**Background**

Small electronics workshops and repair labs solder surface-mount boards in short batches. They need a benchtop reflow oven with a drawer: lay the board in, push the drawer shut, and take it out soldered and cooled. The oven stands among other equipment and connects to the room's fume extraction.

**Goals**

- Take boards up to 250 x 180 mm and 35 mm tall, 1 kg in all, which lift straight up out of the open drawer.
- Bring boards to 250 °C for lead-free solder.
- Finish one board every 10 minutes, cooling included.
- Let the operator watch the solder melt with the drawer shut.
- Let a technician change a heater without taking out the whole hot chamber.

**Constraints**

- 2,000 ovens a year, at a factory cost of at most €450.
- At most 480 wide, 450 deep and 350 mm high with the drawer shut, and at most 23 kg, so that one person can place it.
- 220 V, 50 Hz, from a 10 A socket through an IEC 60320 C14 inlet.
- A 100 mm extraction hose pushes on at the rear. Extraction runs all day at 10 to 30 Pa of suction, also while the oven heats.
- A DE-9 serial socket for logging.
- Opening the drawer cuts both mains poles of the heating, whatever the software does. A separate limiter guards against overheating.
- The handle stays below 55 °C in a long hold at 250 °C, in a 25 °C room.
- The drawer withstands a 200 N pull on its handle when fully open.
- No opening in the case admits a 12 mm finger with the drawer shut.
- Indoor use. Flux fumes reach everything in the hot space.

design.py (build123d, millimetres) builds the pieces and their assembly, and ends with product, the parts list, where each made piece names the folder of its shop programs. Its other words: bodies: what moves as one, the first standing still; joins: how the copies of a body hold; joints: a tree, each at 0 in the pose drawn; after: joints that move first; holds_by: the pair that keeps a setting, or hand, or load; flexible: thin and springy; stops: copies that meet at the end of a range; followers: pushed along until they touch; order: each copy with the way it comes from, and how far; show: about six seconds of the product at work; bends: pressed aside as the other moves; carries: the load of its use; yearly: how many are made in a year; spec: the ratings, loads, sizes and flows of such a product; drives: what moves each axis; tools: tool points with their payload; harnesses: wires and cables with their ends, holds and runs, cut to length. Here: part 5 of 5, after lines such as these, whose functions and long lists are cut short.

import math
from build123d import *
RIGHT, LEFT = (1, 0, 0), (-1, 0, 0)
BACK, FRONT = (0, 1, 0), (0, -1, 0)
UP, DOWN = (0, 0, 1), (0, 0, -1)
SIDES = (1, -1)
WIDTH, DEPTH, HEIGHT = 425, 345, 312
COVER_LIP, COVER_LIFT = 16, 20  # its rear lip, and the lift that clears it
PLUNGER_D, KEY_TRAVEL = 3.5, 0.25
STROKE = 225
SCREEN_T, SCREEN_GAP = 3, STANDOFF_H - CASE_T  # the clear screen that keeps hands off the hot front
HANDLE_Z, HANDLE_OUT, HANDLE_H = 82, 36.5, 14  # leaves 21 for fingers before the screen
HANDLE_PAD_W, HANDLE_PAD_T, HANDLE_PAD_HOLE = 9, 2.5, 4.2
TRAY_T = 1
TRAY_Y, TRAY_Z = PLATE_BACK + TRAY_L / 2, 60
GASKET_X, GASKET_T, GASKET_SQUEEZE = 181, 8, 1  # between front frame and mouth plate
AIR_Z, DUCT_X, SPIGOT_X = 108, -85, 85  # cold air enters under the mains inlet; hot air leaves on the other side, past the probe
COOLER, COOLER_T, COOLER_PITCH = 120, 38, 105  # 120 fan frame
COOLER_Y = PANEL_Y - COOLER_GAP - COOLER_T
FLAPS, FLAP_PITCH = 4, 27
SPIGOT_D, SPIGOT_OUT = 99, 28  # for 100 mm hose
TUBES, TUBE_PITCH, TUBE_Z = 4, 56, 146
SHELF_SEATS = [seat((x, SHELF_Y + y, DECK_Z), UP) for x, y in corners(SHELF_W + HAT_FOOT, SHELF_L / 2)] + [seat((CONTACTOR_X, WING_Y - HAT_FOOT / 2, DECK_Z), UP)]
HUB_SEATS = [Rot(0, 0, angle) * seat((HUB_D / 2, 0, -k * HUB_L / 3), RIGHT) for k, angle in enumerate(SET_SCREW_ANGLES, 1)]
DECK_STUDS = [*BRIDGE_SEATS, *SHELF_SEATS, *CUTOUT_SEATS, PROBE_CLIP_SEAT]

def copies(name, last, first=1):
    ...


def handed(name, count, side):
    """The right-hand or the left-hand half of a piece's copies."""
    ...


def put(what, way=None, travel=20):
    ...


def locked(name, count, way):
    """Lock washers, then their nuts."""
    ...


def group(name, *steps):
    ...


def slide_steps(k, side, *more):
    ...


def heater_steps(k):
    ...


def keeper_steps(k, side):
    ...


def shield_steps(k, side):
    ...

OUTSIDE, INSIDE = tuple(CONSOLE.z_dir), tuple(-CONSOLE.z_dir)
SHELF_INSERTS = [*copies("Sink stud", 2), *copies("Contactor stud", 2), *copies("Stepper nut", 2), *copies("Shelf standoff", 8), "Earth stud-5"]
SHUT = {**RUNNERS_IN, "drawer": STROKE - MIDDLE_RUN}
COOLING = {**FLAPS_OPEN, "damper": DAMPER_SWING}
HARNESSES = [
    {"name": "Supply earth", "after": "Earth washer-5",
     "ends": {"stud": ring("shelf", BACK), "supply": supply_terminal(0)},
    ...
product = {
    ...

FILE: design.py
    "drives": [
        {"joint": "circulation", "by": ["Motor stator-1", "Motor rotor-1"], "rated": 0.025, "peak": 0.03, "speed": 15000, "brake": False},
        {"joint": "cooling fan", "by": ["Cooling fan frame-1", "Cooling fan rotor-1"], "rated": 0.015, "peak": 0.02, "speed": 16200, "brake": False},
        {"joint": "case fan", "by": ["Case fan frame-1", "Case fan rotor-1"], "rated": 0.002, "peak": 0.003, "speed": 24000, "brake": False},
        {"joint": "damper", "by": ["Damper motor-1", "Damper motor shaft-1"], "rated": 0.03, "peak": 0.034, "speed": 45, "brake": False},
    ],
    "tools": [{"on": "Tray-1", "at": [0, TRAY_Y - STROKE, TRAY_Z + TRAY_T], "payload_kg": 1}],
    "carries": [{"on": ["Tray-1"], "newtons": 10}],
    "order": [
        put("Body shell-1"),
        *[put(copy, FRONT) for copy in copies("Panel nut", 8)], put(copies("Foot nut", 4), UP, 10), put("Earth stud-1", BACK),
        {"put": ["Front frame-1"], "path": [[0, 0, 5], [0, 100, 0]]},
        put("Mouth gasket-1", BACK), put(copies("Tie mount", 7, 4), LEFT),
        {"put": ["Earth washer-1"], "path": [[0, -20, 0], [40, 0, 0], [0, 0, 120]]},
        put(copies("Foot", 4), DOWN), put(copies("Foot screw", 4), DOWN),
        *slide_steps(1, 1, put(copies("Switch post", 2), DOWN), put(copies("Switch post screw", 2), UP),  # threadlocker
                     put(["Drawer switch-1", "Switch lever-1"], BACK, 30), put(copies("Switch screw", 2), DOWN)),
        *slide_steps(2, -1), put(copies("Bracket screw", 6), DOWN),

        group("shutter", put("Cooling duct-1"), put(copies("Shutter flap", FLAPS), LEFT), put("Cooling duct-2", LEFT, 70)),
        group("spigot", put("Exhaust spigot-1"), put("Damper stop-1", LEFT)),
        group("liner back", put("Liner back-1"), put("@shutter", BACK), put("@spigot", BACK), put("Exhaust guard-1", BACK)),
        group("motor",
              put("Motor bridge-1"), put(["Motor stator-1", "Motor coil-1", "Motor rotor-1"], UP, 70),
              *locked("Motor", 2, DOWN), put("Heat slinger-1", DOWN, 50)),
        group("impeller", put("Impeller hub-1"), put("Impeller-1", UP)),
        group("baffle", put("Baffle-1"), put("Tube guard-1", DOWN)),
        group("shelf",
              put("Shelf-1"), put(SHELF_INSERTS, DOWN),
              put(["Heat sink-1", "Power supply-1", "Power board-1", "Fan board-1"], UP), put(copies("Supply screw", 2), DOWN),
              put(["Relay-1", *copies("Sink nut", 2), *copies("Power board screw", 8)], UP), put(copies("Relay screw", 2), UP, 40),
              put("Earth washer-5", UP), put("Earth nut-5", UP)),
        group("lid",
              put("Deck-1"), put(copies("Deck stud", len(DECK_STUDS)) + ["Earth stud-2"], DOWN), put("Earth washer-2", UP),
              put("Probe nut-1", UP), put(copies("Grommet", 2), UP),
              put("@motor", UP, 60), *locked("Bridge", 2, UP),
              put("Roof insulation-1", DOWN, 110), put(copies("Ceramic post", 8, 5), DOWN, 30), put(copies("Gland ring", 3), DOWN, 40), put("Liner roof-1", DOWN, 110),
              put("@impeller", DOWN, 80), put("Set screw-1", RIGHT), put("Locking screw-1", tuple(Plane(HUB_SEATS[1]).z_dir)),
              put(copies("Baffle spacer", 4), DOWN), put("@baffle", DOWN, 90), put(copies("Baffle screw", 4), DOWN, 100), *locked("Baffle", 4, UP),
              *[step for k in range(1, TUBES + 1) for step in heater_steps(k)], *keeper_steps(1, 1), *keeper_steps(2, -1),
              put("@shelf", UP), *locked("Shelf", len(SHELF_SEATS), UP),
              put(["Thermocouple-1", "Thermal cutout-1", "Contactor-1"], UP, 130), *locked("Flange", 4, UP)),
        group("chamber",
              put("Liner-1"), put("Earth leaf-1", UP), put("@liner back", BACK), put("Mouth plate-1", FRONT),
              put("Floor insulation-1", DOWN, 30), put(copies("Ceramic post", 4), DOWN, 30), put("Jacket pan-1", DOWN),
              put(copies("Floor screw", 4), UP, 40), *locked("Floor", 4, DOWN),
              put("Back insulation-1", BACK, 110), put("Jacket back-1", BACK, 110),
              put("Damper spindle-1", UP, 160), {"put": ["Damper disc-1"], "path": [[0, -70, 0], [0, 0, 160]]},  # centred in the bore on shims
              put(copies("Damper lock washer", 2), FRONT, 70), put(copies("Damper screw", 2), FRONT, 70), put("Damper coupling-1", UP, 30),
              *shield_steps(1, 1), *shield_steps(2, -1),
              put("Duct gasket-1", BACK), put(copies("Roof gasket", 2), UP, 30), put("@lid", UP, 130), put(copies("Deck screw", 4), UP),
              put(["Damper motor-1", "Damper motor shaft-1"], UP), put(copies("Stepper washer", 2), UP), put(copies("Stepper screw", 2), UP, 30),
              put("Earth nut-2", UP), put("Cable clip-1", UP), put("Clip nut-1", UP)),
        {"put": ["@chamber"], "path": [[0, 2 * GASKET_SQUEEZE, 0], [0, 0, 320]]},
        put(copies("Draw screw", 2), FRONT, 40), put(copies("Chamber washer", 4), DOWN), put(copies("Chamber screw", 4), DOWN),
        group("right rails", put(["Middle rail-1", "Drawer rail-1"]), put("Striker-1", LEFT), put(copies("Striker screw", 2), RIGHT)),  # threadlocker
        put("@right rails", FRONT, 320),  # the middle rail comes in the cabinet rail, whose screws go in through its holes
        put(["Middle rail-2", "Drawer rail-2"], FRONT, 320),

        group("rear panel",
              put("Rear panel-1"), put(copies("Cover nut", 3), FRONT), put(["Earth stud-3", "Earth stud-6"], BACK), put(copies("Tie mount", 3), FRONT),
              put(copies("Fan spacer", 4), FRONT), put(["Cooling fan frame-1", "Cooling fan rotor-1"], FRONT), put(["Case fan frame-1", "Case fan rotor-1"], FRONT),
              put(["Mains inlet-1", "Mains rocker-1"], BACK, 40), put("Serial socket-1", FRONT),
              put(copies("Cooling fan screw", 4) + copies("Case fan screw", 4) + copies("Inlet screw", 2) + copies("Jack post", 2), BACK, 50),
              put(copies("Cooling fan nut", 4) + copies("Case fan nut", 4) + copies("Socket nut", 4), FRONT),  # threadlocker
              put("Earth washer-6", FRONT), put("Fan earth washer-1", UP), put("Fan earth screw-1", UP), put("Earth nut-6", FRONT),
              put("Earth washer-3", FRONT), put("Earth nut-3", FRONT)),
        put("@rear panel", BACK, 80), put(copies("Panel screw", 8), BACK),
        *[{"put": [copy], "path": [[0, -16, 0], [step, 0, 0], [0, 0, 120]]} for copy, step in (("Earth nut-1", 20), ("Bonding lock washer-1", 5), ("Bonding nut-1", 5))],
        put("Earth screw-1", LEFT), put("Earth washer-7", RIGHT), put("Earth tab-2", RIGHT), put("Earth nut-7", RIGHT),

        group("inner plate", put("Inner plate-1"), put("Door seal-1", BACK), put("Pane gasket-2", FRONT)),
        group("tray", put("Tray-1"), put("Tray brace-1", UP, 30)),
        group("handle", put("Handle-1"), put("Handle grip-1", FRONT)),
        group("drawer",
              put("Drawer front-1"), put(copies("Door post", 12), BACK, 30),
              put(copies("Screen standoff", 8), BACK, 30), put(copies("Handle pad", 2), FRONT),
              put("Door screen-1", FRONT, 40), put(copies("Screen screw", 8), FRONT),
              put("@handle", FRONT), put(copies("Handle pad", 4, 3), BACK, 30), put(copies("Handle screw", 2), BACK, 40),  # threadlocker
              put(copies("Drawer arm", 2), BACK), put(copies("Arm lock washer", 4), BACK), put(copies("Arm screw", 4), BACK),
              put("Pane gasket-1", BACK, 30), put("Door pad-1", BACK, 200), put(copies("Door bush", 8), BACK),
              put("Window pane-1", BACK, 30), put("Pane spacer-1", BACK, 30), put("Window pane-2", BACK, 30),
              put("@inner plate", BACK, 180), put("@tray", BACK),
              put(copies("Door washer", 8), BACK), put(copies("Door lock washer", 8), BACK), put(copies("Door screw", 4) + copies("Tray screw", 4), BACK, 30)),
        put("@drawer", FRONT, 260),
        *[put(handed("Rail screw", 4, s), (s, 0, 0)) for s in SIDES],  # threadlocker: the slides take low heads only
        *[{"put": [f"Stop lug-{k}"], "path": [[0, 0, 30], [-20 * s, 0, 0], [0, -60, 0]]} for k, s in enumerate(SIDES, 1)],
        *[{"put": handed(name, 4, s), "path": [[-20 * s, 0, 0], [0, -40, 0]]} for name in ("Lug washer", "Lug lock washer", "Lug screw") for s in SIDES],

        group("key board", put("Key board-1"), *[put([f"Key switch-{k}", f"Key plunger-{k}"], OUTSIDE) for k in range(1, 6)]),
        group("controller", put("Controller board-1"), put(["Power lamp-1", "Heat lamp-1"], OUTSIDE)),
        *[group(f"tongue {k}", put(f"Cover tongue-{k}"), put(f"Nose nut-{k}", UP)) for k in (1, 2)],
        group("console",
              put("Top cover-1"), put("@tongue 1", BACK), put("@tongue 2", BACK),
              put(copies("Console standoff", 8) + ["Earth stud-4"], OUTSIDE), put("Earth washer-4", INSIDE), put("Earth tab-1", INSIDE), put("Earth nut-4", INSIDE),
              put("Overlay-1", OUTSIDE), put("Heat label-1", OUTSIDE), put(["Display window-1", "Lamp window-1"], INSIDE),
              put("@key board", INSIDE), put(copies("Key board screw", 4), INSIDE),
              put(["Display-1", "Display glass-1"], INSIDE), put(copies("Pillar", 4), INSIDE),
              put("@controller", INSIDE, 30), put(copies("Controller screw", 4), INSIDE)),
        {"put": ["@console"], "path": [[0, 0, COVER_LIFT], [0, -25, 0], [0, -120, 120]]},
        put(copies("Cover screw", 3), BACK), {"put": copies("Nose screw", 2), "path": [[0, 0, -50], [0, -40, 0]]},
    ],
    "harnesses": HARNESSES,
    "show": [
        {"move": SHUT, "seconds": 1.5},
        {"move": {"run key": KEY_TRAVEL}, "seconds": 0.2},
        {"move": {"run key": 0}, "seconds": 0.2},
        {"light": True, "seconds": 0.3},
        {"move": {"circulation": 1800, "case fan": 1800}, "seconds": 1.5, "steady": True},
        {"move": {"circulation": 3000, "case fan": 3000, "cooling fan": 1440, **COOLING}, "seconds": 1, "steady": True},
        {"move": dict.fromkeys(SHUT | COOLING, 0), "seconds": 1.5},
    ],
    "spec": {
        "size": [WIDTH + 2 * (SCREEN_GAP + SCREEN_T), HANDLE_OUT + HANDLE_PAD_T + STROKE + DEPTH + SPIGOT_OUT, HEIGHT],  # 412 deep when shut
        "grams": 19240,
        "volts": 220, "watts": 1600, "rpm": 2500, "range_c": [20, 280], "ip": 20,  # the heaters' watts, and the impeller's speed
        "hot": {copy: 750 for copy in copies("Heating coil", TUBES)},
        "mates": [["Mains inlet-1", "IEC 60320 C14"], ["Serial socket-1", "D-sub DE-9"], ["Exhaust spigot-1", "hose spigot 100"]],
        "flows": [{"of": "air", "bar": 0.0006, "in": [DUCT_X + COOLER / 3, COOLER_Y - 2, AIR_Z], "out": [SPIGOT_X, DEPTH + SPIGOT_OUT - 2, AIR_Z], "open": SHUT | COOLING}],
        "loads": [{"on": "Handle-1", "newtons": 200, "way": list(FRONT)}],
    },
}
